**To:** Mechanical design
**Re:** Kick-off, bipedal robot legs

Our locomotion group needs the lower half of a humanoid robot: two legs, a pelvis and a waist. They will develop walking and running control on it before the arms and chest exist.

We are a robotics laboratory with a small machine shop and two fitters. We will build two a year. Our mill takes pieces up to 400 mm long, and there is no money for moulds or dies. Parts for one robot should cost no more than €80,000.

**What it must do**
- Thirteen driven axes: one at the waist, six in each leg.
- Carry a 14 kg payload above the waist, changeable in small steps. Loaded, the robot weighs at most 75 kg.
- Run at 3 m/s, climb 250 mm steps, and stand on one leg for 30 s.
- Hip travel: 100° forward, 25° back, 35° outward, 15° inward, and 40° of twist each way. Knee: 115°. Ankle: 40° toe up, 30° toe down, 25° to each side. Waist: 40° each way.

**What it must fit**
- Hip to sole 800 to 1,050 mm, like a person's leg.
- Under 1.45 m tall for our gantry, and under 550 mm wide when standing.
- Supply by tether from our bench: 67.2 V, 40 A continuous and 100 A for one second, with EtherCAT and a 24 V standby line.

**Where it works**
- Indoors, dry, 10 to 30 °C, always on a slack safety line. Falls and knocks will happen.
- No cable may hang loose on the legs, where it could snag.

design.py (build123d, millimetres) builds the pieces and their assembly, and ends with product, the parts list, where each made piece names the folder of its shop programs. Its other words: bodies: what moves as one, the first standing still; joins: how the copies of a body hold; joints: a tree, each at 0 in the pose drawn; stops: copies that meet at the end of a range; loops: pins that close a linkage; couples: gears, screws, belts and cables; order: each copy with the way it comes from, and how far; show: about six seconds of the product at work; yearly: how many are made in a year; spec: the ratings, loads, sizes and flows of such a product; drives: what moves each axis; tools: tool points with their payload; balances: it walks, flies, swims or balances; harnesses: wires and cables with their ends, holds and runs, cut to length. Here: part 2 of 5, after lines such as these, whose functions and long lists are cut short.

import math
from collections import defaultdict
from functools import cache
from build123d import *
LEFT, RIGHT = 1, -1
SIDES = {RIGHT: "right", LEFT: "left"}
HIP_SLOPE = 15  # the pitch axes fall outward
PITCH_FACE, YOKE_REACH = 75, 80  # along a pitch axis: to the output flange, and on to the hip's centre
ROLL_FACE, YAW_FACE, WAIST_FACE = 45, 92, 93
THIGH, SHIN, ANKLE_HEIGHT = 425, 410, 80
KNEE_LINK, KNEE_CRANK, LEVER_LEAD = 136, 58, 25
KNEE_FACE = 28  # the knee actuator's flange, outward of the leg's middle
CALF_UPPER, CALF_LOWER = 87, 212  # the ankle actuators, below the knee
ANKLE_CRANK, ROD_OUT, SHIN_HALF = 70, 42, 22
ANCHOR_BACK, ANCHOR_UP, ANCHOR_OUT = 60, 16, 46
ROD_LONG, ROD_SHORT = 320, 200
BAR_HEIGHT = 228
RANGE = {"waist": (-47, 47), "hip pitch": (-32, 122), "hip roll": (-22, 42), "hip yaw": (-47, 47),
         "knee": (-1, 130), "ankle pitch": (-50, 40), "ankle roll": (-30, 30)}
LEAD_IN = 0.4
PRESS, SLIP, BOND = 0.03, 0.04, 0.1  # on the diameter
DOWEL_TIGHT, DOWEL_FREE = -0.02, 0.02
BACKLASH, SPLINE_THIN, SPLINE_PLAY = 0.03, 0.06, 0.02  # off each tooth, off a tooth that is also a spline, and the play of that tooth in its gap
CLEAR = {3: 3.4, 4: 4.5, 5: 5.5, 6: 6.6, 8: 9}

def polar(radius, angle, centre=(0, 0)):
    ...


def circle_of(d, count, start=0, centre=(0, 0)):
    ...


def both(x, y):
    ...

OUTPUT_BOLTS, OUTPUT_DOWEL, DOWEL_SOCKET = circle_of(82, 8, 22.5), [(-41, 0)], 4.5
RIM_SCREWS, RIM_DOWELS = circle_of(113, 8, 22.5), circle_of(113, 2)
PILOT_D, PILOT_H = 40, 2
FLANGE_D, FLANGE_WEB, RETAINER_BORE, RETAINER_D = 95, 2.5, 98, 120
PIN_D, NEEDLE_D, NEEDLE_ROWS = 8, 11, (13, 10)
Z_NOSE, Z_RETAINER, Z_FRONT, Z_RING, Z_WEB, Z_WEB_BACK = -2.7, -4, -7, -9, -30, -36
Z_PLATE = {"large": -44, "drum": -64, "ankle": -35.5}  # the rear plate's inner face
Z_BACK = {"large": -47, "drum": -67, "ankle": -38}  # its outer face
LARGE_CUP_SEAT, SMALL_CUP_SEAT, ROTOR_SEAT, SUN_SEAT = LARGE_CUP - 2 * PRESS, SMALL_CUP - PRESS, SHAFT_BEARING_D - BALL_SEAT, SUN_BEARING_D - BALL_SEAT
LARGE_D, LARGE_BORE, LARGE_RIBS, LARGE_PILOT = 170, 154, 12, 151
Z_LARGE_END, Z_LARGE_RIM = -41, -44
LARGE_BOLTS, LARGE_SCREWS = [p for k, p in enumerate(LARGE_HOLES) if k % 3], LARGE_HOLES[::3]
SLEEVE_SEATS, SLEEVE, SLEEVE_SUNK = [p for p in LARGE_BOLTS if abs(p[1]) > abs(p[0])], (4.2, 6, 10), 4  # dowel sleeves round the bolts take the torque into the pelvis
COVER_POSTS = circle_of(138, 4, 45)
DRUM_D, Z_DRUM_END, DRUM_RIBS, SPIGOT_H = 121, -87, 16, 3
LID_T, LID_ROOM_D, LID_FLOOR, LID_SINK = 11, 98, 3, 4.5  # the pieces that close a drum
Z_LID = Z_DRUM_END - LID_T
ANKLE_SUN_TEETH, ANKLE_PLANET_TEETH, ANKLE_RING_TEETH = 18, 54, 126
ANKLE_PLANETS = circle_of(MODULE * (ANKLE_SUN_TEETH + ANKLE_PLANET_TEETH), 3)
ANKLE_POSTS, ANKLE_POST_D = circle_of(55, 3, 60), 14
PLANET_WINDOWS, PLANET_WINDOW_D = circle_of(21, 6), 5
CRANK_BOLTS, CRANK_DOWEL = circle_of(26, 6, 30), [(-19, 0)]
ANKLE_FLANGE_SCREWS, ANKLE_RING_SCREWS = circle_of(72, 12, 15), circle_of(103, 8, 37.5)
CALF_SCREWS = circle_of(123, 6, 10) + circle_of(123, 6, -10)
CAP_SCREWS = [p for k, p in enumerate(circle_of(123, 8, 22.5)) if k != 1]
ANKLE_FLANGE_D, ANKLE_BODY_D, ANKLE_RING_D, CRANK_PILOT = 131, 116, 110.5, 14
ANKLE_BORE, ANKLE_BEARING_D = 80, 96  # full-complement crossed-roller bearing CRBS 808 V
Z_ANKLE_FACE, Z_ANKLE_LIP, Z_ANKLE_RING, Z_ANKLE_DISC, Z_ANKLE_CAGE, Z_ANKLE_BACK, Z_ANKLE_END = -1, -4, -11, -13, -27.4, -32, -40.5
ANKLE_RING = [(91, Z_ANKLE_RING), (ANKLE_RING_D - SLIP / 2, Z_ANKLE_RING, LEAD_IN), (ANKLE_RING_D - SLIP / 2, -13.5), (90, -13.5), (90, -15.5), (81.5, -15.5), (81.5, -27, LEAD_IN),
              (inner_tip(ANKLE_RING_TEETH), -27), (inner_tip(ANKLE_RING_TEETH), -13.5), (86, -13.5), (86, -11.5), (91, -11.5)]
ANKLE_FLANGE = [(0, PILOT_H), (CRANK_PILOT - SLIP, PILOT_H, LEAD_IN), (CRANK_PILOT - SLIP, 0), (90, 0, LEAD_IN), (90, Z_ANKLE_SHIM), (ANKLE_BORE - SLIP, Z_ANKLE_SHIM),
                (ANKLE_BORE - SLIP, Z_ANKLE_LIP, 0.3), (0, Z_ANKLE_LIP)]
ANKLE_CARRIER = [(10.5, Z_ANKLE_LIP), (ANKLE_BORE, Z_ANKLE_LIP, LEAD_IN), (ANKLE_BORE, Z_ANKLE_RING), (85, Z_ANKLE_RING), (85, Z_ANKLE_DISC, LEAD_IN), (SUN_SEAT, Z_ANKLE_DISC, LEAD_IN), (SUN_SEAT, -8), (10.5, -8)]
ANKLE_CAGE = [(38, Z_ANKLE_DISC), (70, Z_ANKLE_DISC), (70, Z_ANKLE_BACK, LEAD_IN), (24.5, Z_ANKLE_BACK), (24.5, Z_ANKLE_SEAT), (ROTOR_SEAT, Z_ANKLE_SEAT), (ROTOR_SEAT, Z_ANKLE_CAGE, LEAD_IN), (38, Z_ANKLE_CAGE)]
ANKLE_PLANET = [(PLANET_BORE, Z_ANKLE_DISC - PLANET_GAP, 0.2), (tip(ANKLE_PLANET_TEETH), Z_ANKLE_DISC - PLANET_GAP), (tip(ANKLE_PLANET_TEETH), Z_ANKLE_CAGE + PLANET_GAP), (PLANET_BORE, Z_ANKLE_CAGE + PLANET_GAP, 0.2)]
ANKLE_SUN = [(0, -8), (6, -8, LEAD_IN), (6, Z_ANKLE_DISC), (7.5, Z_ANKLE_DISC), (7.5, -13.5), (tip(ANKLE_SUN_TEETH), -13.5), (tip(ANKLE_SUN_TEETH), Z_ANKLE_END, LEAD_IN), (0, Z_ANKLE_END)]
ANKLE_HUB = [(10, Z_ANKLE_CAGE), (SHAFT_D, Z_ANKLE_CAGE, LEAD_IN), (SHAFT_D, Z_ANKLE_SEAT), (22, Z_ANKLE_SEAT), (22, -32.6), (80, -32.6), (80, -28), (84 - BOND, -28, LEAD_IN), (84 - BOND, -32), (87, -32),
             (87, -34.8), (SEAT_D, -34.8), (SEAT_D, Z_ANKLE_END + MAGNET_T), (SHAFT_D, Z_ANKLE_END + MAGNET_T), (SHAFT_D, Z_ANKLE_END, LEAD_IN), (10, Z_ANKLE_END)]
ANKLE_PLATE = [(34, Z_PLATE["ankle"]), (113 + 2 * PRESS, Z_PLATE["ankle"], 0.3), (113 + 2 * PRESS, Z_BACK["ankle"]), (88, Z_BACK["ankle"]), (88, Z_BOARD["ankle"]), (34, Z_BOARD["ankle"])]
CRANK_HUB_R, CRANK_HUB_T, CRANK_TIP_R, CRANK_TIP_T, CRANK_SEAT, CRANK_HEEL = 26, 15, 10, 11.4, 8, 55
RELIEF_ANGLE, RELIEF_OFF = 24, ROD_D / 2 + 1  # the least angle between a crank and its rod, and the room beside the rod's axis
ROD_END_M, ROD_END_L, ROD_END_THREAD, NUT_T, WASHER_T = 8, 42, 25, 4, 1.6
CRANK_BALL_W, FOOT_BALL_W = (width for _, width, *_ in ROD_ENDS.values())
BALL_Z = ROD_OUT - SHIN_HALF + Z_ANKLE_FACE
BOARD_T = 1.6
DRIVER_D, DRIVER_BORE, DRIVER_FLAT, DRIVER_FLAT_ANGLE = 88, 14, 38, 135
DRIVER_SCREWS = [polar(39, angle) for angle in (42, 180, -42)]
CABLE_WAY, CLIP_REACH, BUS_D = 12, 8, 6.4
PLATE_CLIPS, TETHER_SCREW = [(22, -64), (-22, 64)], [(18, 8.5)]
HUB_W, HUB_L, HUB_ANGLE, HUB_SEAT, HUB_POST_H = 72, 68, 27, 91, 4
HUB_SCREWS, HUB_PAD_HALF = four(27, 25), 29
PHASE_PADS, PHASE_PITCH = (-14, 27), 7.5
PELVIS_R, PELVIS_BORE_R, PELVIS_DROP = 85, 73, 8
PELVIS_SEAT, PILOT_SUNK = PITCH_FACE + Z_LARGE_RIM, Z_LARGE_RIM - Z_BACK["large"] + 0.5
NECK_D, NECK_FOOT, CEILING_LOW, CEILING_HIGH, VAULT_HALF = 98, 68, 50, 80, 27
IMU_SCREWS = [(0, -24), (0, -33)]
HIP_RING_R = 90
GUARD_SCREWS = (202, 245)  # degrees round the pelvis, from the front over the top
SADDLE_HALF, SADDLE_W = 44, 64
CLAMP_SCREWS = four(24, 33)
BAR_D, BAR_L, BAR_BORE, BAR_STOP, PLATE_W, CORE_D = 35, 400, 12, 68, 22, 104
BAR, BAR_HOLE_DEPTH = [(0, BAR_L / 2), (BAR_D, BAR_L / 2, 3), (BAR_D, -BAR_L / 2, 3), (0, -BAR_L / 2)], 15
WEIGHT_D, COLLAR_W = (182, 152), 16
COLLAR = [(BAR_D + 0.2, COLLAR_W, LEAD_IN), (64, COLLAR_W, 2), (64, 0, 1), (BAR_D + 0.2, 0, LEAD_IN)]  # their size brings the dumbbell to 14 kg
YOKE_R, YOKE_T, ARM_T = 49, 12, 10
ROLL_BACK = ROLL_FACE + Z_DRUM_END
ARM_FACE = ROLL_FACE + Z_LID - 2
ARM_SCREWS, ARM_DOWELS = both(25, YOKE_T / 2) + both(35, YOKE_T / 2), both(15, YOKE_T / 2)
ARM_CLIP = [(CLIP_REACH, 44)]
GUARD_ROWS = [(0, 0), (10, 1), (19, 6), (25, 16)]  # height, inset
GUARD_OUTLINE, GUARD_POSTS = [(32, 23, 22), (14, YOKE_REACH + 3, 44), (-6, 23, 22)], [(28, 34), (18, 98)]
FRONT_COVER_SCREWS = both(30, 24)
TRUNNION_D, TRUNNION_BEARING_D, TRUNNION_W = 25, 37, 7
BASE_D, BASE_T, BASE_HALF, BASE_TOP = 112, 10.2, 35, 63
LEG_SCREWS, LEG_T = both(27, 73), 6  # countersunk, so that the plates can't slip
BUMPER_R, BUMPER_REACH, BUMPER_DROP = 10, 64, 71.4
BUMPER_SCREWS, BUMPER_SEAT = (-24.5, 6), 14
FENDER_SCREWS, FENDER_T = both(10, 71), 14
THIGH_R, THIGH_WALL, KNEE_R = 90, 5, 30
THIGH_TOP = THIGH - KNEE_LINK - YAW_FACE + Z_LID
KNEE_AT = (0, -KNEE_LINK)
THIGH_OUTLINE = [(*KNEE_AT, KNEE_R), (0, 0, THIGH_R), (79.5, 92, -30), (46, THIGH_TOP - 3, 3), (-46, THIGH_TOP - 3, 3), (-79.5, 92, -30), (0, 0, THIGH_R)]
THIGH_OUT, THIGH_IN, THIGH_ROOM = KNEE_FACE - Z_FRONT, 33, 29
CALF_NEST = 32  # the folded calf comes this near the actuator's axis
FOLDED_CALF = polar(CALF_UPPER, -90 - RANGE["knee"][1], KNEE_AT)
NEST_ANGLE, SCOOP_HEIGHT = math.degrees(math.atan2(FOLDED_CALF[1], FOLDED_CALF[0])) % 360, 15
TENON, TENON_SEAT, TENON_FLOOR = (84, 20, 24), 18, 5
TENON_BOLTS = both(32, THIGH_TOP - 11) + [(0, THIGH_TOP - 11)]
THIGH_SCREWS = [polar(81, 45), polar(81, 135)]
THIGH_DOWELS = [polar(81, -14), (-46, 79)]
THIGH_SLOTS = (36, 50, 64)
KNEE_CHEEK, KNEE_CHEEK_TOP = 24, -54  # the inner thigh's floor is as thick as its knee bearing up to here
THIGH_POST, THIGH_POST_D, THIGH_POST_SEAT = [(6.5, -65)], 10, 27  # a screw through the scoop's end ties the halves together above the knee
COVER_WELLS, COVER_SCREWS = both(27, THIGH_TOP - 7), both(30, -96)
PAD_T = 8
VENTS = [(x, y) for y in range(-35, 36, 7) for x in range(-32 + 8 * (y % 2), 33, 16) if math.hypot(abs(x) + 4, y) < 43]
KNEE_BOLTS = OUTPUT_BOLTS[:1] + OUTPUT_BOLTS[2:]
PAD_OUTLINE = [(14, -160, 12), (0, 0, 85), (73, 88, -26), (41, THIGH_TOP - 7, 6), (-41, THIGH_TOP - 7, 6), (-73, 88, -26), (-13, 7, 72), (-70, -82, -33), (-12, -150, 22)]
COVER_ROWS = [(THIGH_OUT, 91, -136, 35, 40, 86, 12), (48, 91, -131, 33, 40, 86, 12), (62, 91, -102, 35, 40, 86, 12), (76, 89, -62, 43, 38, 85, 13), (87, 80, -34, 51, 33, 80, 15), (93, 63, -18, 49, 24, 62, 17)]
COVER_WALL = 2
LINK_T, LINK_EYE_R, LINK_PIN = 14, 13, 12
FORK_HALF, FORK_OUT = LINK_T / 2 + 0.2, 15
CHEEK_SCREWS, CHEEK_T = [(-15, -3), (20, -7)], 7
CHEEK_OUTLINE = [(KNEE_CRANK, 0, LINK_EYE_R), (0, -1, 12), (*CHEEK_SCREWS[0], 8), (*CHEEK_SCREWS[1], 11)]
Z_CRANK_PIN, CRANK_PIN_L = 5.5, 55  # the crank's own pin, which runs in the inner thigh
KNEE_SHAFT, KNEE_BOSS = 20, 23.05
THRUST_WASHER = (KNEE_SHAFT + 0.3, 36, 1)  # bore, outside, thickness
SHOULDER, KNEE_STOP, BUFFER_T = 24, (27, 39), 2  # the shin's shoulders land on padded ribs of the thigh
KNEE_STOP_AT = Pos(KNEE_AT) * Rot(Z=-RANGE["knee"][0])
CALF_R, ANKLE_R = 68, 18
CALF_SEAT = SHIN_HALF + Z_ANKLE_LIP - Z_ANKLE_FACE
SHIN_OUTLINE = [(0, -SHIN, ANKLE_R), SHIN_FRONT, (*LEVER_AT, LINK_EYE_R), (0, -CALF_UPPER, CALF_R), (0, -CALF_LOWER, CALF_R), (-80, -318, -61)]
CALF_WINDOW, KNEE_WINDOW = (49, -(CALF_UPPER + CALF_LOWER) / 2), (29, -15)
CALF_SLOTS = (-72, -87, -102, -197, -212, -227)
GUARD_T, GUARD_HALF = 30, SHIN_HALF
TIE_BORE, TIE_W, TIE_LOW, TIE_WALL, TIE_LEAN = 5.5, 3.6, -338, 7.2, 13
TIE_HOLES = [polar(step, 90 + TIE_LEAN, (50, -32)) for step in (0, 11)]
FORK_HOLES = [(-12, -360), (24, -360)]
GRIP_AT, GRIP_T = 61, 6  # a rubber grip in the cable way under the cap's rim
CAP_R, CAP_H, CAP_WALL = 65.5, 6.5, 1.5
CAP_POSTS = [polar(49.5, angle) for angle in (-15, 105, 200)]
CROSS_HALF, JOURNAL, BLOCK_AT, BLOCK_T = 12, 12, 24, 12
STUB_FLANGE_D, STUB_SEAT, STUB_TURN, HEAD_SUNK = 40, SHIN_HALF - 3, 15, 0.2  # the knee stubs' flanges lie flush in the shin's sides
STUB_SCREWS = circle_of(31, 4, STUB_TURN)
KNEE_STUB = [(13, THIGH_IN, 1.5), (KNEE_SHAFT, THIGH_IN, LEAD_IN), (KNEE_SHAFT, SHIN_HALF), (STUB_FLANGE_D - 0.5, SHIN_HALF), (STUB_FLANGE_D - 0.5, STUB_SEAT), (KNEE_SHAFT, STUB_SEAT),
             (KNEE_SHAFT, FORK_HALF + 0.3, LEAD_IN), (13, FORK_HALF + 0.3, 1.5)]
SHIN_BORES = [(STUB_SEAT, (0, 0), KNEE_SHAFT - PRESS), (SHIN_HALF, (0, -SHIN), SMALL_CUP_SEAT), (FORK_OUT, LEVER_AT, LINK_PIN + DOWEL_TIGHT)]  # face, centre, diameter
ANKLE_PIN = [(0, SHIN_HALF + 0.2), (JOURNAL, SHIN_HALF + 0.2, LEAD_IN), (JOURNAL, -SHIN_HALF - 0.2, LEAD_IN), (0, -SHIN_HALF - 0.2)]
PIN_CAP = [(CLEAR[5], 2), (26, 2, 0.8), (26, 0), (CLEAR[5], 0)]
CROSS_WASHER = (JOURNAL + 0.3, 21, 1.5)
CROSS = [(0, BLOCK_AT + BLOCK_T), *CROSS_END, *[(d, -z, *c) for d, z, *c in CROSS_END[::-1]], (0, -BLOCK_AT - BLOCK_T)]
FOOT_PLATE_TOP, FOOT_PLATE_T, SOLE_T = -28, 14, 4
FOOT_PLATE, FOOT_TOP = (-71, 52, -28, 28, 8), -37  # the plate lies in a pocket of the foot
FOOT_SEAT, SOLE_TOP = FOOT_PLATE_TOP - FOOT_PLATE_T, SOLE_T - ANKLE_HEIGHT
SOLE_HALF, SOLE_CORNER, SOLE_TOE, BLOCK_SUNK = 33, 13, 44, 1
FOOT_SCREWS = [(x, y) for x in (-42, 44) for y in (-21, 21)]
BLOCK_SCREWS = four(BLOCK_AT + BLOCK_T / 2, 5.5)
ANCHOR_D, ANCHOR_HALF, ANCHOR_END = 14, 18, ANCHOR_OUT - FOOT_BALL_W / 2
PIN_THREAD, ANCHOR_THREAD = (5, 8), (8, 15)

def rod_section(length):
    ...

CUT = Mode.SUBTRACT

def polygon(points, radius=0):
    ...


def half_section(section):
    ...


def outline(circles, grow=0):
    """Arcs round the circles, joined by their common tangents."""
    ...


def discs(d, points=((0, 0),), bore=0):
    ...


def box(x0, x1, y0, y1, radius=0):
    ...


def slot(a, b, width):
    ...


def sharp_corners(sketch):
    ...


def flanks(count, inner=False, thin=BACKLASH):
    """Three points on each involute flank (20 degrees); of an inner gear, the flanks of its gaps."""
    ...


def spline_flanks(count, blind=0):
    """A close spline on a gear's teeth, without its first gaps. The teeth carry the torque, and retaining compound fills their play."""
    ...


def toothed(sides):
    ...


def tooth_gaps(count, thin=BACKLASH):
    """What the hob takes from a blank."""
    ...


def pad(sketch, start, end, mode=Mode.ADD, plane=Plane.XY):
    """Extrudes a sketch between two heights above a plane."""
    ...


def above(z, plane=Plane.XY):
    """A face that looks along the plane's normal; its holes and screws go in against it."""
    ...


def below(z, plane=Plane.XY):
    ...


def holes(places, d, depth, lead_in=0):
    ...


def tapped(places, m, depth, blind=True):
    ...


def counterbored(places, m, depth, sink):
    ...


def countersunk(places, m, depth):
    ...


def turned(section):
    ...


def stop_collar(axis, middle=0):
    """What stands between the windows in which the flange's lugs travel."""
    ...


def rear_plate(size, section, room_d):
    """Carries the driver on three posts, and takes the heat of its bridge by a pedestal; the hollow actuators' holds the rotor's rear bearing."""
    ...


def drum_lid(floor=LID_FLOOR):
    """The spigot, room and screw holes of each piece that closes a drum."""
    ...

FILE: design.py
def make_ankle_ring():
    """Its flange is centred in the housing, and clamps the bearing's outer race."""
    with BuildPart() as ring:
        revolve(half_section(ANKLE_RING), Axis.Z)
        countersunk(below(ANKLE_RING[2][1])(ANKLE_RING_SCREWS), 3, 3)
        pad(toothed(flanks(ANKLE_RING_TEETH, inner=True)), Z_ANKLE_DISC, Z_ANKLE_CAGE, CUT)
    return ring.part


def make_ankle_flange():
    """Clamps the bearing's inner race all round against the carrier's shoulder."""
    with BuildPart() as flange:
        revolve(half_section(ANKLE_FLANGE), Axis.Z)
        countersunk(above(0)(ANKLE_FLANGE_SCREWS), 3, -Z_ANKLE_LIP)
        holes(above(0)(CRANK_BOLTS), CLEAR[5], -Z_ANKLE_LIP)
        holes(above(0)(CRANK_DOWEL), 4 + DOWEL_FREE, -Z_ANKLE_LIP)
    return flange.part


def make_ankle_carrier():
    back, thick = below(Z_ANKLE_DISC), Z_ANKLE_LIP - Z_ANKLE_DISC
    with BuildPart() as carrier:
        revolve(half_section(ANKLE_CARRIER), Axis.Z)
        holes(back(ANKLE_PLANETS), PIN_D + DOWEL_TIGHT, thick)
        holes(back(CRANK_DOWEL), 4 + DOWEL_TIGHT, thick)
        holes(back(circle_of(54, 6, 30)), 11, thick)
        for places, m in ((ANKLE_FLANGE_SCREWS, 3), (ANKLE_POSTS, 4), (CRANK_BOLTS, 5)):
            tapped(back(places), m, thick, blind=False)
    return carrier.part


def make_ankle_cage():
    """Holds the far ends of the planets' pins, and the rotor's rear bearing."""
    with BuildPart() as cage:
        revolve(half_section(ANKLE_CAGE), Axis.Z)
        pad(discs(ANKLE_BORE), Z_ANKLE_DISC, Z_ANKLE_CAGE, CUT)
        pad(discs(ANKLE_POST_D, ANKLE_POSTS), Z_ANKLE_DISC, Z_ANKLE_CAGE)
        counterbored(below(Z_ANKLE_BACK)(ANKLE_POSTS), 4, Z_ANKLE_DISC - Z_ANKLE_BACK, 7)
        holes(below(Z_ANKLE_BACK)(ANKLE_PLANETS), PIN_D + DOWEL_FREE, 5)
    return cage.part


def make_ankle_planet():
    with BuildPart() as planet:
        revolve(half_section(ANKLE_PLANET), Axis.Z)
        holes(above(Z_ANKLE_DISC)(PLANET_WINDOWS), PLANET_WINDOW_D, Z_ANKLE_DISC - Z_ANKLE_CAGE)
        pad(tooth_gaps(ANKLE_PLANET_TEETH), Z_ANKLE_DISC, Z_ANKLE_CAGE, CUT)
    return planet.part


def make_ankle_sun():
    """Its teeth run on as the spline for the rotor hub."""
    with BuildPart() as shaft:
        revolve(half_section(ANKLE_SUN), Axis.Z)
        pad(tooth_gaps(ANKLE_SUN_TEETH, SPLINE_THIN), Z_ANKLE_DISC, Z_ANKLE_END, CUT)
    return shaft.part


def make_ankle_rotor_hub():
    with BuildPart() as hub:
        revolve(half_section(ANKLE_HUB), Axis.Z)
        holes(below(Z_PLATE["ankle"])(circle_of(52, 6)), 20, 5)
        pad(toothed(spline_flanks(ANKLE_SUN_TEETH)), Z_ANKLE_CAGE, Z_ANKLE_END, CUT)
    return hub.part


def make_ankle_rear_plate():
    with BuildPart() as plate:
        rear_plate("ankle", ANKLE_PLATE, 90)
    return plate.part


def make_ankle_crank():
    """Both flanks are relieved for the rod. The heel under the arm meets the stop pin"""
    under = BALL_Z + CRANK_BALL_W / 2 + WASHER_T
    top, end = under + CRANK_TIP_T, ANKLE_CRANK + 2 * CRANK_TIP_R
    with BuildPart() as crank:
        pad(outline([(0, 0, CRANK_HUB_R), (ANKLE_CRANK, 0, CRANK_TIP_R)]), 0, top)
        for cut in ([(35, 5), (end, 5), (end, under), (35, under)], [(CRANK_HEEL, -9), (end, -9), (end, 15), (CRANK_HEEL, 15)],
                    [(-end, CRANK_HUB_T), (19, CRANK_HUB_T), (33, top + 6), (-end, top + 6)]):
            pad(polygon(cut, 3.5), -CRANK_HUB_R - 1, CRANK_HUB_R + 1, CUT, Plane.XZ)
        for side in (1, -1):
            flank = Plane(Pos(X=ANKLE_CRANK) * Rot(Z=side * RELIEF_ANGLE) * Plane.XZ.location)
            pad(box(-end, -15, BALL_Z - 9, under), -side * RELIEF_OFF, side * CRANK_HUB_R, CUT, flank)
        counterbored(above(CRANK_HUB_T)(CRANK_BOLTS), 5, CRANK_HUB_T, CRANK_HUB_T - CRANK_SEAT)
        holes(below(0)([(0, 0)]), CRANK_PILOT, PILOT_H + 0.5, LEAD_IN)
        holes(below(0)(CRANK_DOWEL), 4 + DOWEL_FREE, 6)
        tapped(above(top)([(ANKLE_CRANK, 0)]), 8, CRANK_TIP_T, blind=False)
    return crank.part


# ================================================================ boards
def make_driver_board():
    with BuildPart() as board:
        with BuildSketch():
            Circle(DRIVER_D / 2)
            Circle(DRIVER_BORE / 2, mode=CUT)
            with PolarLocations(DRIVER_FLAT + 10, 1, DRIVER_FLAT_ANGLE):
                Rectangle(20, DRIVER_D, mode=CUT)
        extrude(amount=BOARD_T)
        holes(above(BOARD_T)(DRIVER_SCREWS), 3.2, BOARD_T)
        holes(above(BOARD_T)([(PHASE_PADS[0], PHASE_PADS[1] + k * PHASE_PITCH) for k in (-1, 0, 1)]), 2, BOARD_T)
    return board.part


def make_hub_board():
    with BuildPart() as board:
        with BuildSketch():
            RectangleRounded(HUB_W, HUB_L, 4)
        extrude(amount=BOARD_T)
        holes(above(BOARD_T)(HUB_SCREWS), 3.2, BOARD_T)
    return board.part


# ================================================================ pelvis and torso
def pitch_plane(side):
    """Through the pelvis's origin, square to a hip pitch axis."""
    return Plane((0, 0, 0), (1, 0, 0), (0, side * math.cos(math.radians(HIP_SLOPE)), -math.sin(math.radians(HIP_SLOPE))))


def pelvis_rim(angle):
    """Through the middle of the pelvis's ring, looking outward at that angle from the front over the top."""
    x, z = polar(1, angle)
    return Plane((0, 0, -PELVIS_DROP), (0, -1, 0), (x, 0, z))


HUB_PLANE = pelvis_rim(180 - HUB_ANGLE)


def sleeved(side):
    """The two uppermost bolts of a pitch actuator."""
    return [p for p in SLEEVE_SEATS if side * p[1] < 0]


def make_pelvis():
    middle, half = [(0, -PELVIS_DROP)], 60
    with BuildPart() as pelvis:
        with BuildSketch(mode=Mode.PRIVATE) as ring:
            add(discs(2 * PELVIS_R, middle))
            add(box(-NECK_D / 2 - 2, NECK_D / 2 + 2, 0, NECK_FOOT + 20))
            with Locations(Pos(*middle[0]) * Rot(Z=180 - HUB_ANGLE)):
                add(polygon([(47, -HUB_PAD_HALF - 18), (HUB_SEAT - HUB_POST_H, -HUB_PAD_HALF), (HUB_SEAT - HUB_POST_H, HUB_PAD_HALF), (47, HUB_PAD_HALF + 18)]))
            fillet([v for v in sharp_corners(ring) if math.dist((v.X, v.Y), middle[0]) < PELVIS_R + 4], 5.5)
            add(box(-half, half, NECK_FOOT, WAIST_FACE), mode=CUT)
        pad(ring.sketch, -half, half, plane=Plane.XZ)
        for side in SIDES:
            pad(discs(300), PELVIS_SEAT, 100, CUT, pitch_plane(side))
        pad(discs(NECK_D), NECK_FOOT, WAIST_FACE)
        with BuildSketch(mode=Mode.PRIVATE) as room:
            add(discs(2 * PELVIS_BORE_R, middle))
            add(box(-half, half, CEILING_LOW, WAIST_FACE), mode=CUT)
            add(box(-VAULT_HALF, VAULT_HALF, 0, CEILING_HIGH))
            fillet(sharp_corners(room), 5.5)
        pad(room.sketch, -half, half, CUT, Plane.XZ)
        for side in SIDES:
            seat = above(PELVIS_SEAT, pitch_plane(side))
            holes(seat([(0, 0)]), LARGE_PILOT, PILOT_SUNK)
            tapped(seat([p for p in LARGE_BOLTS if p not in sleeved(side)]), 4, 9.5)
            tapped(seat(sleeved(side)), 4, 14.5)
            holes(seat(sleeved(side)), SLEEVE[1] + DOWEL_TIGHT, SLEEVE[2] - SLEEVE_SUNK - (Z_LARGE_END - Z_LARGE_RIM) + 0.5)
        holes(above(WAIST_FACE)(OUTPUT_BOLTS), CLEAR[5], WAIST_FACE - CEILING_LOW)
        holes(above(WAIST_FACE)([(0, 0)]), PILOT_D, WAIST_FACE - CEILING_HIGH, LEAD_IN)
        holes(above(WAIST_FACE)(OUTPUT_DOWEL), 4 + DOWEL_FREE, DOWEL_SOCKET)
        counterbored(above(WAIST_FACE)(IMU_SCREWS), 3, WAIST_FACE - CEILING_HIGH, 9)
        pad(box(-26, 26, -14, 20, 5.5), 56, HUB_SEAT, CUT, HUB_PLANE)
        pad(discs(7, HUB_SCREWS), HUB_SEAT - HUB_POST_H, HUB_SEAT, plane=HUB_PLANE)
        tapped(above(HUB_SEAT, HUB_PLANE)(HUB_SCREWS), 3, 6)
        for angle in GUARD_SCREWS:
            tapped(above(PELVIS_R, pelvis_rim(angle))([(0, 0)]), 4, PELVIS_R - PELVIS_BORE_R + 1, blind=False)
        for z in (-7, -19):
            pad(slot((-9, z), (9, z), 6.5), -PELVIS_R, -60, CUT, Plane.YZ)
    return pelvis.part


def make_pelvis_guard():
    """The seat pad under the back of the pelvis."""
    with BuildPart() as guard:
        pad(polygon([(-80, -24), (-97, -24), (-110, -72), (-100, -94), (-52, -112), (-20, -104), (-20, -60)], 6), -50, 50, plane=Plane.XZ)
        for side in SIDES:
            pad(discs(300), PITCH_FACE + Z_FRONT - 11, 120, CUT, pitch_plane(side))
            pad(discs(LARGE_D + 2), PELVIS_SEAT - 0.5, 120, CUT, pitch_plane(side))
        pad(discs(2 * PELVIS_R, [(0, -PELVIS_DROP)]), -60, 60, CUT, Plane.XZ)
        pad(box(-40, 40, -24, 24, 6), PELVIS_R - 10, PELVIS_R + 28, CUT, pelvis_rim(sum(GUARD_SCREWS) / 2))
        for angle in GUARD_SCREWS:
            counterbored(above(PELVIS_R + 50, pelvis_rim(angle))([(0, 0)]), 4, 52, 46)
    return guard.part


def make_hip_ring():
    """A bumper over the rim of a pitch actuator."""
    top, skirt, inside = -0.8, Z_FRONT - 10, LARGE_D / 2 + 0.3
    with BuildPart() as ring:
        with BuildSketch(Plane.XZ) as section:
            add(polygon([(67, Z_FRONT), (inside, Z_FRONT), (inside, skirt), (HIP_RING_R, skirt), (HIP_RING_R, top), (67, top)]))
            fillet(section.vertices().group_by(Axis.X)[-1], 3.5)
        revolve(axis=Axis.Z)
        holes(below(Z_FRONT)(LARGE_BOLTS), 7.6, top - Z_FRONT)  # the leg is unbolted through these
        counterbored(above(top)(LARGE_SCREWS), 3, top - Z_FRONT, top - Z_FRONT - 3)
    return ring.part


def make_saddle():
    """Closes the waist drum and cradles the dumbbell's bar."""
    axis = WAIST_FACE - BAR_HEIGHT
    with BuildPart() as saddle:
        pad(discs(DRUM_D), Z_DRUM_END, Z_LID)
        drum_lid()
        pad(box(-SADDLE_W / 2, SADDLE_W / 2, -SADDLE_HALF, SADDLE_HALF, 10), Z_LID, axis + 1)
        pad(discs(BAR_D, [(0, axis)]), -SADDLE_HALF, SADDLE_HALF, CUT, Plane.XZ)
        pad(box(-26, 26, -34, 34, 10), Z_LID + LID_FLOOR, Z_LID - 15, CUT)
        tapped(below(axis + 1)(CLAMP_SCREWS), 5, 12)
    return saddle.part


def make_bar_clamp():
    with BuildPart() as clamp:
        pad(polygon([(-SADDLE_W / 2, 1), (SADDLE_W / 2, 1), (SADDLE_W / 2, 16), (18, 25), (-18, 25), (-SADDLE_W / 2, 16)]), -SADDLE_HALF, SADDLE_HALF, plane=Plane.XZ)
        pad(box(-SADDLE_W / 2, SADDLE_W / 2, -SADDLE_HALF, SADDLE_HALF, 10), 0, 30, Mode.INTERSECT)
        pad(discs(BAR_D), -SADDLE_HALF, SADDLE_HALF, CUT, Plane.XZ)
        counterbored(above(25)(CLAMP_SCREWS), 5, 25, 16)
        tapped(below(-SADDLE_W / 2, Plane.YZ)(TETHER_SCREW), 5, 10)
    return clamp.part


def make_dumbbell_bar():
    with BuildPart() as bar:
        revolve(half_section(BAR), Axis.Z)
        holes(above(BAR_L / 2)([(0, 0)]) + below(-BAR_L / 2)([(0, 0)]), BAR_BORE, BAR_HOLE_DEPTH)
    return bar.part


def make_collar():
    with BuildPart() as collar:
        revolve(half_section(COLLAR), Axis.Z)
        tapped(above(COLLAR[1][0] / 2, Plane.YZ)([(0, COLLAR_W / 2)]), 6, 17, blind=False)
    return collar.part


# ================================================================ hip
def output_seat(face, back, thick, sink, dowel_depth=None):
    """Pilot bore, dowel hole and bolt holes of a link that sits on an output flange."""
    holes(face([(0, 0)]), PILOT_D, thick, LEAD_IN)
    holes(face(OUTPUT_DOWEL), 4 + DOWEL_FREE, dowel_depth or thick)
    counterbored(back(OUTPUT_BOLTS), 5, thick, sink)


ROLL_PLANE = Plane((0, 0, YOKE_REACH), (0, 0, 1), (1, 0, 0))  # in a yoke: z runs out along the pitch axis, x forward


def make_hip_yoke():
    front = ROLL_FACE + YOKE_T
    with BuildPart() as yoke:
        pad(polygon([(front, YOKE_R), (-20, YOKE_R), (ARM_FACE, 41), (ARM_FACE, -41), (-20, -YOKE_R), (front, -YOKE_R)]), 0, YOKE_REACH + YOKE_R)
        fillet(yoke.edges().filter_by(Axis.Y).group_by(Axis.X)[-1].sort_by(Axis.Z)[0], 10)
        pad(box(ARM_FACE - 30, ROLL_FACE, YOKE_T, 200, 5.5), -60, 60, CUT, Plane.XZ)
        pad(slot((0, -YOKE_R), (0, YOKE_REACH), 2 * YOKE_R), ARM_FACE, front, Mode.INTERSECT, Plane.YZ)
        output_seat(below(0), above(YOKE_T + 6), YOKE_T + 6, 12)
        holes(above(YOKE_T + 6)(OUTPUT_BOLTS), 12, 12)
        output_seat(below(ROLL_FACE, ROLL_PLANE), above(front, ROLL_PLANE), YOKE_T, 6)
        pad(discs(68, bore=45), ROLL_FACE + 4, front, CUT, ROLL_PLANE)
        pad(box(ARM_FACE, 0, -8, 8), 5, YOKE_T, CUT)  # cable way
        tapped(below(ARM_FACE, Plane.YZ)(ARM_SCREWS), 5, 13)
        holes(below(ARM_FACE, Plane.YZ)(ARM_DOWELS), 4 + DOWEL_TIGHT, 6)
        tapped(above(front, Plane.YZ)(FRONT_COVER_SCREWS), 3, 7)
    return yoke.part


def arm_outline(grow=0):
    return outline([(38, 3, 3), (0, YOKE_REACH, 32), (-38, 3, 3)], grow)


def make_yoke_arm():
    back = ARM_FACE - ARM_T
    with BuildPart() as arm:
        pad(arm_outline(), back, ARM_FACE, plane=Plane.YZ)
        holes(above(ARM_FACE, Plane.YZ)([(0, YOKE_REACH)]), TRUNNION_BEARING_D - PRESS, TRUNNION_W, LEAD_IN)
        holes(above(ARM_FACE, Plane.YZ)([(0, YOKE_REACH)]), 33, ARM_T)
        holes(above(ARM_FACE, Plane.YZ)(ARM_DOWELS), 4 + DOWEL_FREE, ARM_T)
        pad(box(-9, 9, -10, 30, 5.5), back, ARM_FACE, CUT, Plane.YZ)  # cable way, open so that the arm goes on over the cable
        counterbored(below(back, Plane.YZ)(ARM_SCREWS), 5, ARM_T, 5)
        tapped(below(back, Plane.YZ)([p for post in GUARD_POSTS for p in both(*post)] + ARM_CLIP), 3, ARM_T, blind=False)
    return arm.part


@cache
def make_left_hip_guard():
    """Covers the yoke's rear arm and the cable on it."""
    back = ARM_FACE - ARM_T
    with BuildPart() as guard:
        for wall, mode in ((0, Mode.ADD), (COVER_WALL, CUT)):
            loft([Plane.YZ.offset(back - h + wall) * outline(GUARD_OUTLINE, -inset - wall) for h, inset in GUARD_ROWS], mode=mode)
        pad(discs(11, GUARD_POSTS), back, back - GUARD_ROWS[-1][0] + 1, plane=Plane.YZ)
        counterbored(below(back - 30, Plane.YZ)(GUARD_POSTS), 3, 30, 27)
    return guard.part


def make_hip_front_cover():
    front = ROLL_FACE + YOKE_T
    with BuildPart() as cover:
        loft([Plane.YZ.offset(front + h) * outline([(30, 19, 14), (0, YOKE_REACH, 47), (-30, 19, 14)], -inset) for h, inset in ((0, 0), (5, 2), (9, 9))])
        pad(slot((0, 42), (0, YOKE_REACH + 6), 54), front, front + 6, CUT, Plane.YZ)
        counterbored(above(front + 9, Plane.YZ)(FRONT_COVER_SCREWS), 3, 9, 6)
    return cover.part


def leg_plate_outline(d):
    """A roll drum's end, with the leg that stands on the roll base."""
    foot = YAW_FACE - BASE_T
    return outline([(0, 0, d / 2), (BASE_HALF - 2, foot - 2, 2), (2 - BASE_HALF, foot - 2, 2)])


@cache
def make_right_roll_front_plate():
    with BuildPart() as plate:
        pad(leg_plate_outline(DRUM_D), Z_FRONT, Z_FRONT + LEG_T)
        pad(discs(DRUM_D + 3), Z_RETAINER, 0, CUT)
        holes(above(0)([(0, 0)]), RETAINER_BORE, -Z_FRONT)
        stop_collar("hip roll", HIP_SLOPE + sum(RANGE["hip roll"]) / 2)
        holes(above(0)(RIM_SCREWS), CLEAR[3], -Z_FRONT)
        holes(above(0)(RIM_DOWELS), 4 + DOWEL_FREE, -Z_FRONT)
        countersunk(above(Z_FRONT + LEG_T)(LEG_SCREWS), 6, LEG_T)
        tapped(above(Z_FRONT + LEG_T)(FENDER_SCREWS), 3, LEG_T, blind=False)
    return plate.part


def make_hip_fender():
    """A block on the leg of the roll drum's front plate."""
    with BuildPart() as fender:
        pad(box(-19, 19, 62, 80, 3), 0, FENDER_T)
        chamfer(fender.edges().group_by(Axis.Z)[-1], 1.5)
        counterbored(above(FENDER_T)(FENDER_SCREWS), 3, FENDER_T, FENDER_T - 3)
    return fender.part


def make_roll_rear_plate():
    with BuildPart() as plate:
        pad(leg_plate_outline(DRUM_D), Z_DRUM_END, Z_DRUM_END - LEG_T)
        pad(discs(DRUM_D - 1), Z_DRUM_END, Z_LID)
        drum_lid()
        revolve(half_section([(0, Z_LID), (28, Z_LID), (28, Z_LID - 2), (TRUNNION_D, Z_LID - 2), (TRUNNION_D, Z_LID - 2 - TRUNNION_W, LEAD_IN), (0, Z_LID - 2 - TRUNNION_W)]), Axis.Z)
        holes(below(Z_LID - 2 - TRUNNION_W)([(0, 0)]), 18, 20, 1)
        countersunk(below(Z_DRUM_END - LEG_T)(LEG_SCREWS), 6, LEG_T)
        pad(slot((0, 40), (0, BASE_TOP + 8), CABLE_WAY), Z_DRUM_END + SPIGOT_H, Z_LID + LID_FLOOR, CUT)
    return plate.part


def make_roll_base():
    """Joins a roll drum to the yaw output; z = 0 is the yaw flange."""
    top, front = YAW_FACE - BASE_TOP, ROLL_FACE + Z_FRONT
    leg_holes = [(y, YAW_FACE - drop) for y, drop in LEG_SCREWS]
    bumper_holes = [(x, YAW_FACE - BUMPER_DROP) for x in BUMPER_SCREWS]
    with BuildPart() as base:
        pad(discs(BASE_D), 0, BASE_T)
        pad(box(ROLL_BACK, front, -BASE_HALF, BASE_HALF, 2), BASE_T, top)
        output_seat(below(0), above(top), top, top - 5, DOWEL_SOCKET)
        pad(box(-31, 31, -24, 24, 16), 6, top, CUT)
        pad(box(ROLL_BACK - 1, 0, -CABLE_WAY / 2, CABLE_WAY / 2), top - 14, top, CUT)
        tapped(above(front, Plane.YZ)(leg_holes) + below(ROLL_BACK, Plane.YZ)(leg_holes), 6, 11.5)
        tapped(above(BASE_HALF, Plane.XZ)(bumper_holes) + below(-BASE_HALF, Plane.XZ)(bumper_holes), 4, 7.5)
    return base.part


def make_hip_bumper():
    """A round bow on the rear and the outer side of the roll base."""
    corners = [(-62, 10), (-62, BUMPER_REACH), (26, BUMPER_REACH), (26, BASE_HALF + 6)]
    with BuildPart() as bumper:
        with BuildLine() as bow:
            FilletPolyline(*corners, radius=[32, 16])
        with BuildSketch(Plane(bow.line @ 0, z_dir=bow.line % 0)):
            Circle(BUMPER_R)
        sweep()
        fillet(bumper.faces().filter_by(GeomType.PLANE).edges(), 6)
        pad(box(-32, 20, BASE_HALF, BUMPER_REACH - 3), -6, 6)
        counterbored(below(-BUMPER_REACH - BUMPER_R, Plane.XZ)([(x, 0) for x in BUMPER_SCREWS]), 4, 60, BUMPER_REACH + BUMPER_R - BASE_HALF - BUMPER_SEAT)
    return bumper.part


# ================================================================ thigh
def make_thigh_top():
    """Closes the yaw drum; its tenon is bolted between the thigh's halves. The cable leaves on the outer side, +y."""
    length, depth, thick = TENON
    with BuildPart() as top:
        pad(discs(DRUM_D), Z_DRUM_END, Z_LID)
        drum_lid(TENON_FLOOR)
        pad(box(-length / 2, length / 2, Z_LID - depth, Z_LID + 7, 6), -thick / 2, thick / 2, plane=Plane.XZ)
        pad(discs(LID_ROOM_D), Z_DRUM_END, Z_LID + TENON_FLOOR, CUT)
        holes(above(thick / 2, Plane.XZ)([(x, Z_LID - THIGH_TOP + y) for x, y in TENON_BOLTS]), 8.1, thick)
        pad(box(-10, 10, 20, 47.5, 5.5), Z_LID, Z_LID + TENON_FLOOR, CUT)
    return top.part

def thigh_half(height):
    """A tub whose rear is scooped out for the folded calf, and whose front is open for the knee link."""
    with BuildSketch(mode=Mode.PRIVATE) as room:
        add(outline([(*KNEE_AT, KNEE_R), (0, 0, THIGH_R)], -THIGH_WALL))
        add(box(-THIGH_R, THIGH_R, 75, THIGH_TOP), mode=CUT)
        with Locations(Rot(Z=NEST_ANGLE)):
            add(box(CALF_NEST - THIGH_WALL, 200, -100, -42), mode=CUT)
        add(discs(22, [polar(THIGH_R - THIGH_WALL + 1, bearing_from((0, 0), p)) for p in THIGH_SCREWS + THIGH_DOWELS[:1]]), mode=CUT)
        fillet([v for v in sharp_corners(room) if v.Y > -40 and math.hypot(v.X, v.Y) > 60], 5.5)
    pad(outline(THIGH_OUTLINE), 0, height)
    pad(room.sketch, 0, THIGH_ROOM, CUT)
    pad(Rot(Z=NEST_ANGLE) * box(CALF_NEST, 200, -120, 120), 0, THIGH_ROOM, CUT)
    pad(box(-THIGH_R, THIGH_R, -200, -42), 0, THIGH_ROOM, CUT)
    pad(box(-TENON[0] / 2 - 0.1, TENON[0] / 2 + 0.1, THIGH_TOP - TENON[1] - 0.3, THIGH_TOP + 10, 5.5), 0, TENON[2] / 2, CUT)
    pad(discs(38, [KNEE_AT]), KNEE_BOSS, height)
    pad(KNEE_STOP_AT * box(*KNEE_STOP, SHOULDER + BUFFER_T, 56), FORK_OUT + 0.5, THIGH_ROOM)
    holes(above(height)([KNEE_AT]), LARGE_CUP_SEAT, height, LEAD_IN)
    for y in THIGH_SLOTS:
        pad(slot((y, -5), (y, 13), 6.5), -THIGH_R, min(-59, 9 - math.sqrt(THIGH_R ** 2 - y ** 2)), CUT, Plane.YZ)


@cache
def make_right_outer_thigh():
    with BuildPart() as half:
        thigh_half(THIGH_OUT)
        holes(above(THIGH_OUT)([(0, 0)]), RETAINER_D + BOND, THIGH_OUT - THIGH_ROOM, LEAD_IN)
        holes(above(THIGH_OUT)([(0, 0)]), RETAINER_D + BOND, THIGH_OUT - KNEE_FACE)
        tapped(above(THIGH_OUT)(LARGE_BOLTS), 4, THIGH_OUT - THIGH_ROOM, blind=False)
        tapped(above(THIGH_OUT)(COVER_SCREWS + COVER_WELLS), 3, THIGH_OUT - THIGH_ROOM)
        tapped(below(TENON[2] / 2)(TENON_BOLTS), 8, 12)
        tapped(below(0)(THIGH_SCREWS), 4, 10)
        pad(discs(THIGH_POST_D, THIGH_POST), SCOOP_HEIGHT, THIGH_ROOM)
        tapped(below(SCOOP_HEIGHT)(THIGH_POST), 5, 10)
        holes(below(0)(THIGH_DOWELS), 4 + DOWEL_TIGHT, 6)
        pad(box(-10, 10, THIGH_TOP - 11, THIGH_TOP + 10, 5.5), THIGH_OUT - 6, THIGH_OUT, CUT)  # cable way
    return half.part


@cache
def make_right_inner_thigh():
    with BuildSketch() as scoop:
        with BuildLine():
            bend = CenterArc(FOLDED_CALF, math.hypot(*FOLDED_CALF) - CALF_NEST + THIGH_WALL / 2, 5, NEST_ANGLE - 185)
            PolarLine(bend @ 1, 32, NEST_ANGLE - 90)
            offset(amount=THIGH_WALL / 2)
        make_face()
        add(discs(THIGH_POST_D, THIGH_POST))
        fillet(sharp_corners(scoop), 5.5)
    with BuildSketch() as cheek:
        add(outline(THIGH_OUTLINE))
        add(box(-THIGH_R, THIGH_R, -200, KNEE_CHEEK_TOP), mode=Mode.INTERSECT)
        add(discs(THRUST_WASHER[1], [KNEE_AT]), mode=CUT)
        add(scoop.sketch)
        fillet([v for v in sharp_corners(cheek) if abs(v.X) < KNEE_R], 5.5)
    with BuildPart() as half:
        thigh_half(THIGH_IN)
        pad(cheek.sketch, KNEE_CHEEK, THIGH_ROOM)
        counterbored(above(THIGH_IN)(TENON_BOLTS), 8, THIGH_IN, THIGH_IN - TENON_SEAT)
        counterbored(above(THIGH_IN)(THIGH_SCREWS), 4, THIGH_IN, THIGH_IN - 8)
        holes(below(0)(THIGH_DOWELS), 4 + DOWEL_FREE, 4.5)
        pad(discs(30), KNEE_BOSS, THIGH_IN)
        holes(above(THIGH_IN)([(0, 0)]), SMALL_CUP_SEAT, THIGH_IN, LEAD_IN)
        pad(outline([(*FOLDED_CALF, 30), (-130, -62, 30), (-62, -150, 30)]), 0, THIGH_IN, CUT)  # clears the ankle crank
        pad(scoop.sketch, -SCOOP_HEIGHT, THIGH_ROOM)
        pad(Rot(Z=NEST_ANGLE) * box(CALF_NEST - THIGH_WALL, CALF_NEST, -43, -31), 0, THIGH_ROOM)
        counterbored(above(THIGH_IN)(THIGH_POST), 5, THIGH_IN + SCOOP_HEIGHT, THIGH_IN - THIGH_POST_SEAT)
        mirror(about=Plane.XY, mode=Mode.REPLACE)
    return half.part


@cache
def make_right_thigh_cover():
    top, motor_back = COVER_ROWS[-1][0] + 1, KNEE_FACE - Z_BACK["large"]
    with BuildPart() as cover:
        skins = [loft([Plane.XY.offset(z) * outline([(0, tail, tail_r), (0, 0, r), (x, y, corner), (-x, y, corner), (0, 0, r)], -wall)
                       for z, r, tail, tail_r, x, y, corner in COVER_ROWS], mode=Mode.PRIVATE).translate((0, 0, -wall)) for wall in (0, COVER_WALL)]
        with BuildPart(mode=Mode.PRIVATE) as room:
            add(skins[1])
            pad(discs(11, COVER_SCREWS), THIGH_OUT, top, CUT)
            pad(discs(10, COVER_POSTS), motor_back, top, CUT)
            for x, y in COVER_WELLS:
                pad(box(x - 14, x + 14, y - 7, y + 20, 7), THIGH_OUT, top, CUT)
        add(skins[0])
        add(room.part, mode=CUT)
        counterbored(above(top)(COVER_SCREWS), 3, top, top - THIGH_OUT - 3)
        counterbored(above(top)(COVER_POSTS), 3, top - motor_back, top - motor_back - 4)
        holes(above(top)(COVER_WELLS), CLEAR[3], top)
        for x, y in COVER_WELLS:
            pad(slot((x - 7, y - 0.5), (x + 7, y - 0.5), 10), THIGH_OUT + 3, top, CUT)
        pad(box(-9, 9, THIGH_TOP - 8, THIGH_TOP + 5), THIGH_OUT - 1, 57, CUT)  # cable way
        with BuildSketch(Plane.XY.offset(top)):
            with Locations(*VENTS):
                SlotOverall(12, 3)
        extrude(amount=-COVER_WALL - 2, mode=CUT)
    return cover.part


def make_thigh_pad():
    with BuildPart() as foam:
        pad(outline(PAD_OUTLINE), -PAD_T / 2, PAD_T / 2)
    return foam.part


@cache
def make_right_knee_crank():
    """z = 0 is the actuator's flange; the bite clears the folded calf."""
    disc, near, far = 8, KNEE_FACE - FORK_HALF, KNEE_FACE + FORK_HALF
    with BuildPart() as crank:
        pad(outline([(0, 0, FLANGE_D / 2), (KNEE_CRANK, 0, LINK_EYE_R)]), 0, disc)
        pad(slot(polar(104, 66), polar(104, 72), 2 * CALF_R + 6), 0, disc, CUT)
        pad(outline(CHEEK_OUTLINE), disc, near)
        pad(outline(CHEEK_OUTLINE[1:]), near, far)
        holes(below(0)([(0, 0)]), PILOT_D, Z_CRANK_PIN, LEAD_IN)
        holes(below(0)(OUTPUT_DOWEL), 4 + DOWEL_FREE, DOWEL_SOCKET)
        counterbored(above(far)(KNEE_BOLTS), 5, far, far - 6)
        holes(above(near)([(KNEE_CRANK, 0)]), LINK_PIN + DOWEL_TIGHT, near, LEAD_IN)
        holes(above(far)([(0, 0)]), LINK_PIN + DOWEL_TIGHT, far, LEAD_IN)
        tapped(above(far)(CHEEK_SCREWS), 6, 12)
    return crank.part


def make_crank_cheek():
    with BuildPart() as cheek:
        pad(outline(CHEEK_OUTLINE), -CHEEK_T / 2, CHEEK_T / 2)
        holes(above(CHEEK_T / 2)([(0, 0), (KNEE_CRANK, 0)]), LINK_PIN + DOWEL_FREE, CHEEK_T, LEAD_IN)
        holes(above(CHEEK_T / 2)(CHEEK_SCREWS), CLEAR[6], CHEEK_T)
    return cheek.part


def make_knee_link():
    with BuildPart() as link:
        pad(outline([(0, 0, LINK_EYE_R), (24, -28, -20), (KNEE_LINK - 24, -28, -20), (KNEE_LINK, 0, LINK_EYE_R), (KNEE_LINK - 24, 28, -20), (24, 28, -20)]), -LINK_T / 2, LINK_T / 2)
        holes(above(LINK_T / 2)([(0, 0), (KNEE_LINK, 0)]), SMALL_CUP_SEAT, LINK_T, LEAD_IN)
    return link.part


def make_thrust_washer():
    return make_ring(*THRUST_WASHER)


def make_knee_stub():
    with BuildPart() as stub:
        revolve(half_section(KNEE_STUB), Axis.Z)
        holes(above(SHIN_HALF)(STUB_SCREWS), CLEAR[3], SHIN_HALF - STUB_SEAT, (2.24 * 3 - CLEAR[3]) / 2 + HEAD_SUNK)
    return stub.part


def make_knee_buffer():
    with BuildPart() as buffer:
        pad(box(*KNEE_STOP, FORK_OUT + 0.5, KNEE_CHEEK - 0.5), -BUFFER_T / 2, BUFFER_T / 2)
    return buffer.part


# ================================================================ shin
def shin_threads(leg):
    """Where the knee stubs, the ankle actuators and their caps are screwed to a shin, and where its jig holds it."""
    places = above(STUB_SEAT)(STUB_SCREWS) + below(-STUB_SEAT)(STUB_SCREWS) + above(SHIN_HALF)(FORK_HOLES) + below(-SHIN_HALF)(FORK_HOLES)
    for drop, flip in ((CALF_UPPER, 1), (CALF_LOWER, -1)):
        front, back = (above(CALF_SEAT), below(-SHIN_HALF)) if flip == leg else (below(-CALF_SEAT), above(SHIN_HALF))
        places += front([(x, y - drop) for x, y in CALF_SCREWS]) + back([(x, flip * y - drop) for x, y in CAP_SCREWS])
    return places


@cache
def make_right_shin():
    upper, lower = (0, -CALF_UPPER), (0, -CALF_LOWER)
    way = Z_ANKLE_FACE - Z_ANKLE_END - SHIN_HALF
    with BuildPart() as shin:
        pad(outline(SHIN_OUTLINE), -SHIN_HALF, SHIN_HALF)
        for centre, side in ((upper, -1), (lower, 1)):
            pad(discs(ANKLE_FLANGE_D + 0.4, [centre]), side * CALF_SEAT, side * SHIN_HALF, CUT)
            pad(slot(centre, CALF_WINDOW, 12), -side * way, -side * SHIN_HALF, CUT)  # cable way
            holes((above if side > 0 else below)(side * CALF_SEAT)([centre]), ANKLE_BODY_D, 2 * SHIN_HALF, LEAD_IN)
            pad(box(-40, 60, SHOULDER, 80), side * FORK_OUT, side * SHIN_HALF, CUT)
            pad(discs(STUB_FLANGE_D), side * STUB_SEAT, side * SHIN_HALF, CUT)
        tapped(shin_threads(RIGHT), 3, 8)
        pad(Pos(CALF_WINDOW) * outline([(-7, 0, 6), (11, -10, 6), (11, 10, 6)]), -SHIN_HALF, SHIN_HALF, CUT)
        holes(above(SHIN_HALF)(TIE_HOLES), TIE_BORE, 2 * SHIN_HALF)
        pad(slot((-20, 0), (90, 0), 2 * FORK_HALF), -CALF_R, 80, CUT, Plane.YZ)  # the knee link's fork
        pad(slot(upper, KNEE_WINDOW, 12), way, SHIN_HALF, CUT)  # cable way
        pad(slot(KNEE_WINDOW, (KNEE_WINDOW[0] - 3, KNEE_WINDOW[1] - 8), 14), 0, SHIN_HALF, CUT)  # the cable's window, whose floor meets the fork's round end squarely
        pad(box(-SHIN - 30, -SHIN + 47, -CROSS_HALF, CROSS_HALF, 7.5), -CALF_R, 80, CUT, Plane.YZ)  # the ankle's fork
        pad(box(-SHIN + 53, -CALF_LOWER - 72, -17, 17, 7.5), -CALF_R, 26, CUT, Plane.YZ)
        for half, floor in ((26, 48), (12, 32)):
            pad(box(CALF_WINDOW[1] - half, CALF_WINDOW[1] + half, -14, 14, 7.5), floor, 80, CUT, Plane.YZ)
            pad(box(CALF_WINDOW[1] - half, CALF_WINDOW[1] + half, -12, 12, 7.5), -floor, -80, CUT, Plane.YZ)
        pad(box(-328, -CALF_LOWER - 64, -17, 17, 7.5), 30, 80, CUT, Plane.YZ)
        for y in CALF_SLOTS:
            pad(slot((y, -8), (y, 8), 6.5), -CALF_R, -60, CUT, Plane.YZ)
        for z, centre, d in SHIN_BORES:
            holes(above(z)([centre]) + below(-z)([centre]), d, z, LEAD_IN)
    return shin.part


def make_shin_guard():
    with BuildPart() as guard:
        with BuildSketch():
            add(outline(SHIN_OUTLINE, GUARD_T))
            add(polygon([(20, -358), (46, -358), (120, -290), (120, -50), (46, 38), (20, 20)]), mode=Mode.INTERSECT)
            add(outline(SHIN_OUTLINE), mode=CUT)
        extrude(amount=GUARD_HALF, both=True)
    return guard.part


def driver_cap(lobes, notch):
    """z = 0 lies on the shin; lobes roof the cable ways, and the notch clears the other actuator."""
    with BuildPart() as cap:
        revolve(half_section([(0, 0), (2 * CAP_R, 0), (2 * CAP_R, 2, 0.8), (116, 2), (110, CAP_H), (0, CAP_H)]), Axis.Z)
        for angle in lobes:
            pad(Rot(Z=angle) * box(45, CAP_R + 3, -9, 9, 3), 0, CAP_H - 0.5)
        revolve(half_section([(0, 0), (113, 0), (107, CAP_H - CAP_WALL), (0, CAP_H - CAP_WALL)]), Axis.Z, mode=CUT)
        for angle in lobes:
            pad(Rot(Z=angle) * box(40, CAP_R + 4, -6.5, 6.5), 0, CAP_H - CAP_WALL, CUT)
        pad(discs(ANKLE_FLANGE_D + 1, [(0, notch)]), 0, CAP_H, CUT)
        pad(discs(6, CAP_POSTS), Z_ANKLE_FACE - Z_BACK["ankle"] - 2 * SHIN_HALF, CAP_H - 1)  # they keep the rear plate in
        holes(above(CAP_H)(CAP_SCREWS), CLEAR[3], CAP_H)
        with BuildSketch():
            with Locations(*VENTS):
                SlotOverall(12, 2)
        extrude(amount=CAP_H, mode=CUT)
    return cap.part


def bearing_from(centre, point):
    return math.degrees(math.atan2(point[1] - centre[1], point[0] - centre[0]))


WINDOW_ANGLE = bearing_from((0, -CALF_UPPER), CALF_WINDOW)
KNEE_WAY_ANGLE = bearing_from((0, -CALF_UPPER), KNEE_WINDOW)


@cache
def make_right_calf_cap():
    return driver_cap([WINDOW_ANGLE, KNEE_WAY_ANGLE], CALF_UPPER - CALF_LOWER)


def make_cable_grip():
    """A slotted block that the cap squeezes on the cable; y = 0 is the shin's side."""
    floor = Z_ANKLE_FACE - Z_ANKLE_END - 2 * SHIN_HALF
    with BuildPart() as grip:
        pad(box(-CABLE_WAY / 2, CABLE_WAY / 2, floor, CAP_H - CAP_WALL + 0.5), -GRIP_T / 2, GRIP_T / 2)
        pad(discs(BUS_D), -GRIP_T, GRIP_T, CUT)
        pad(box(-0.4, 0.4, floor, 0), -GRIP_T, GRIP_T, CUT)
    return grip.part


def make_long_rod():
    return turned(rod_section(ROD_LONG))


def make_short_rod():
    return turned(rod_section(ROD_SHORT))


# ================================================================ ankle and foot
def make_ankle_cross(bore=JOURNAL + DOWEL_FREE):
    """z is the roll axis, y the pitch axis."""
    with BuildPart() as cross:
        revolve(half_section(CROSS), Axis.Z)
        pad(box(-20, 20, 0.1 - CROSS_HALF, CROSS_HALF - 0.1), -50, 50, Mode.INTERSECT)
        holes(above(CROSS_HALF - 0.1, Plane.XZ)([(0, 0)]), bore, 2 * CROSS_HALF, LEAD_IN)
    return cross.part


def make_cross_washer():
    return make_ring(*CROSS_WASHER)


def make_ankle_pin():
    end = ANKLE_PIN[0][1]
    with BuildPart() as pin:
        revolve(half_section(ANKLE_PIN), Axis.Z)
        tapped(above(end)([(0, 0)]) + below(-end)([(0, 0)]), *PIN_THREAD)
    return pin.part


def make_pin_cap():
    return turned(PIN_CAP)


def make_pillow_block():
    radius = CROSS_HALF - 1.5
    with BuildPart() as block:
        with BuildSketch():
            Circle(radius)
            Rectangle(2 * radius, -FOOT_PLATE_TOP + BLOCK_SUNK, align=(Align.CENTER, Align.MAX))
        extrude(amount=BLOCK_T)
        holes(below(0)([(0, 0)]), SMALL_CUP_SEAT, BLOCK_T, LEAD_IN)
        tapped(above(-FOOT_PLATE_TOP + BLOCK_SUNK, Plane.XZ)(both(BLOCK_SCREWS[0][1], BLOCK_T / 2)), 5, 14)
    return block.part


def make_foot_plate():
    eye = (-ANCHOR_BACK, ANCHOR_UP)
    with BuildPart() as plate:
        pad(box(*FOOT_PLATE), FOOT_SEAT, FOOT_PLATE_TOP)
        pad(outline([(*eye, 10.5), (-64, FOOT_TOP + 3, 2), (-52, FOOT_TOP + 3, 2)]), -ANCHOR_HALF, ANCHOR_HALF, plane=Plane.XZ)
        fillet([e for e in plate.edges(Select.LAST).filter_by(Axis.Y) if abs(e.center().Z - FOOT_PLATE_TOP) < 0.01 and e.length < 2 * ANCHOR_HALF + 1], 3.5)
        holes(below(-ANCHOR_HALF, Plane.XZ)([eye]), ANCHOR_D, 2 * ANCHOR_HALF, LEAD_IN)
        for side in (1, -1):
            pad(box(side * (BLOCK_AT - 0.03), side * (BLOCK_AT + BLOCK_T + 0.03), -30, 30), FOOT_PLATE_TOP - BLOCK_SUNK, FOOT_PLATE_TOP, CUT)
        holes(below(FOOT_SEAT)(BLOCK_SCREWS + FOOT_SCREWS), CLEAR[5], FOOT_PLATE_T)
    return plate.part
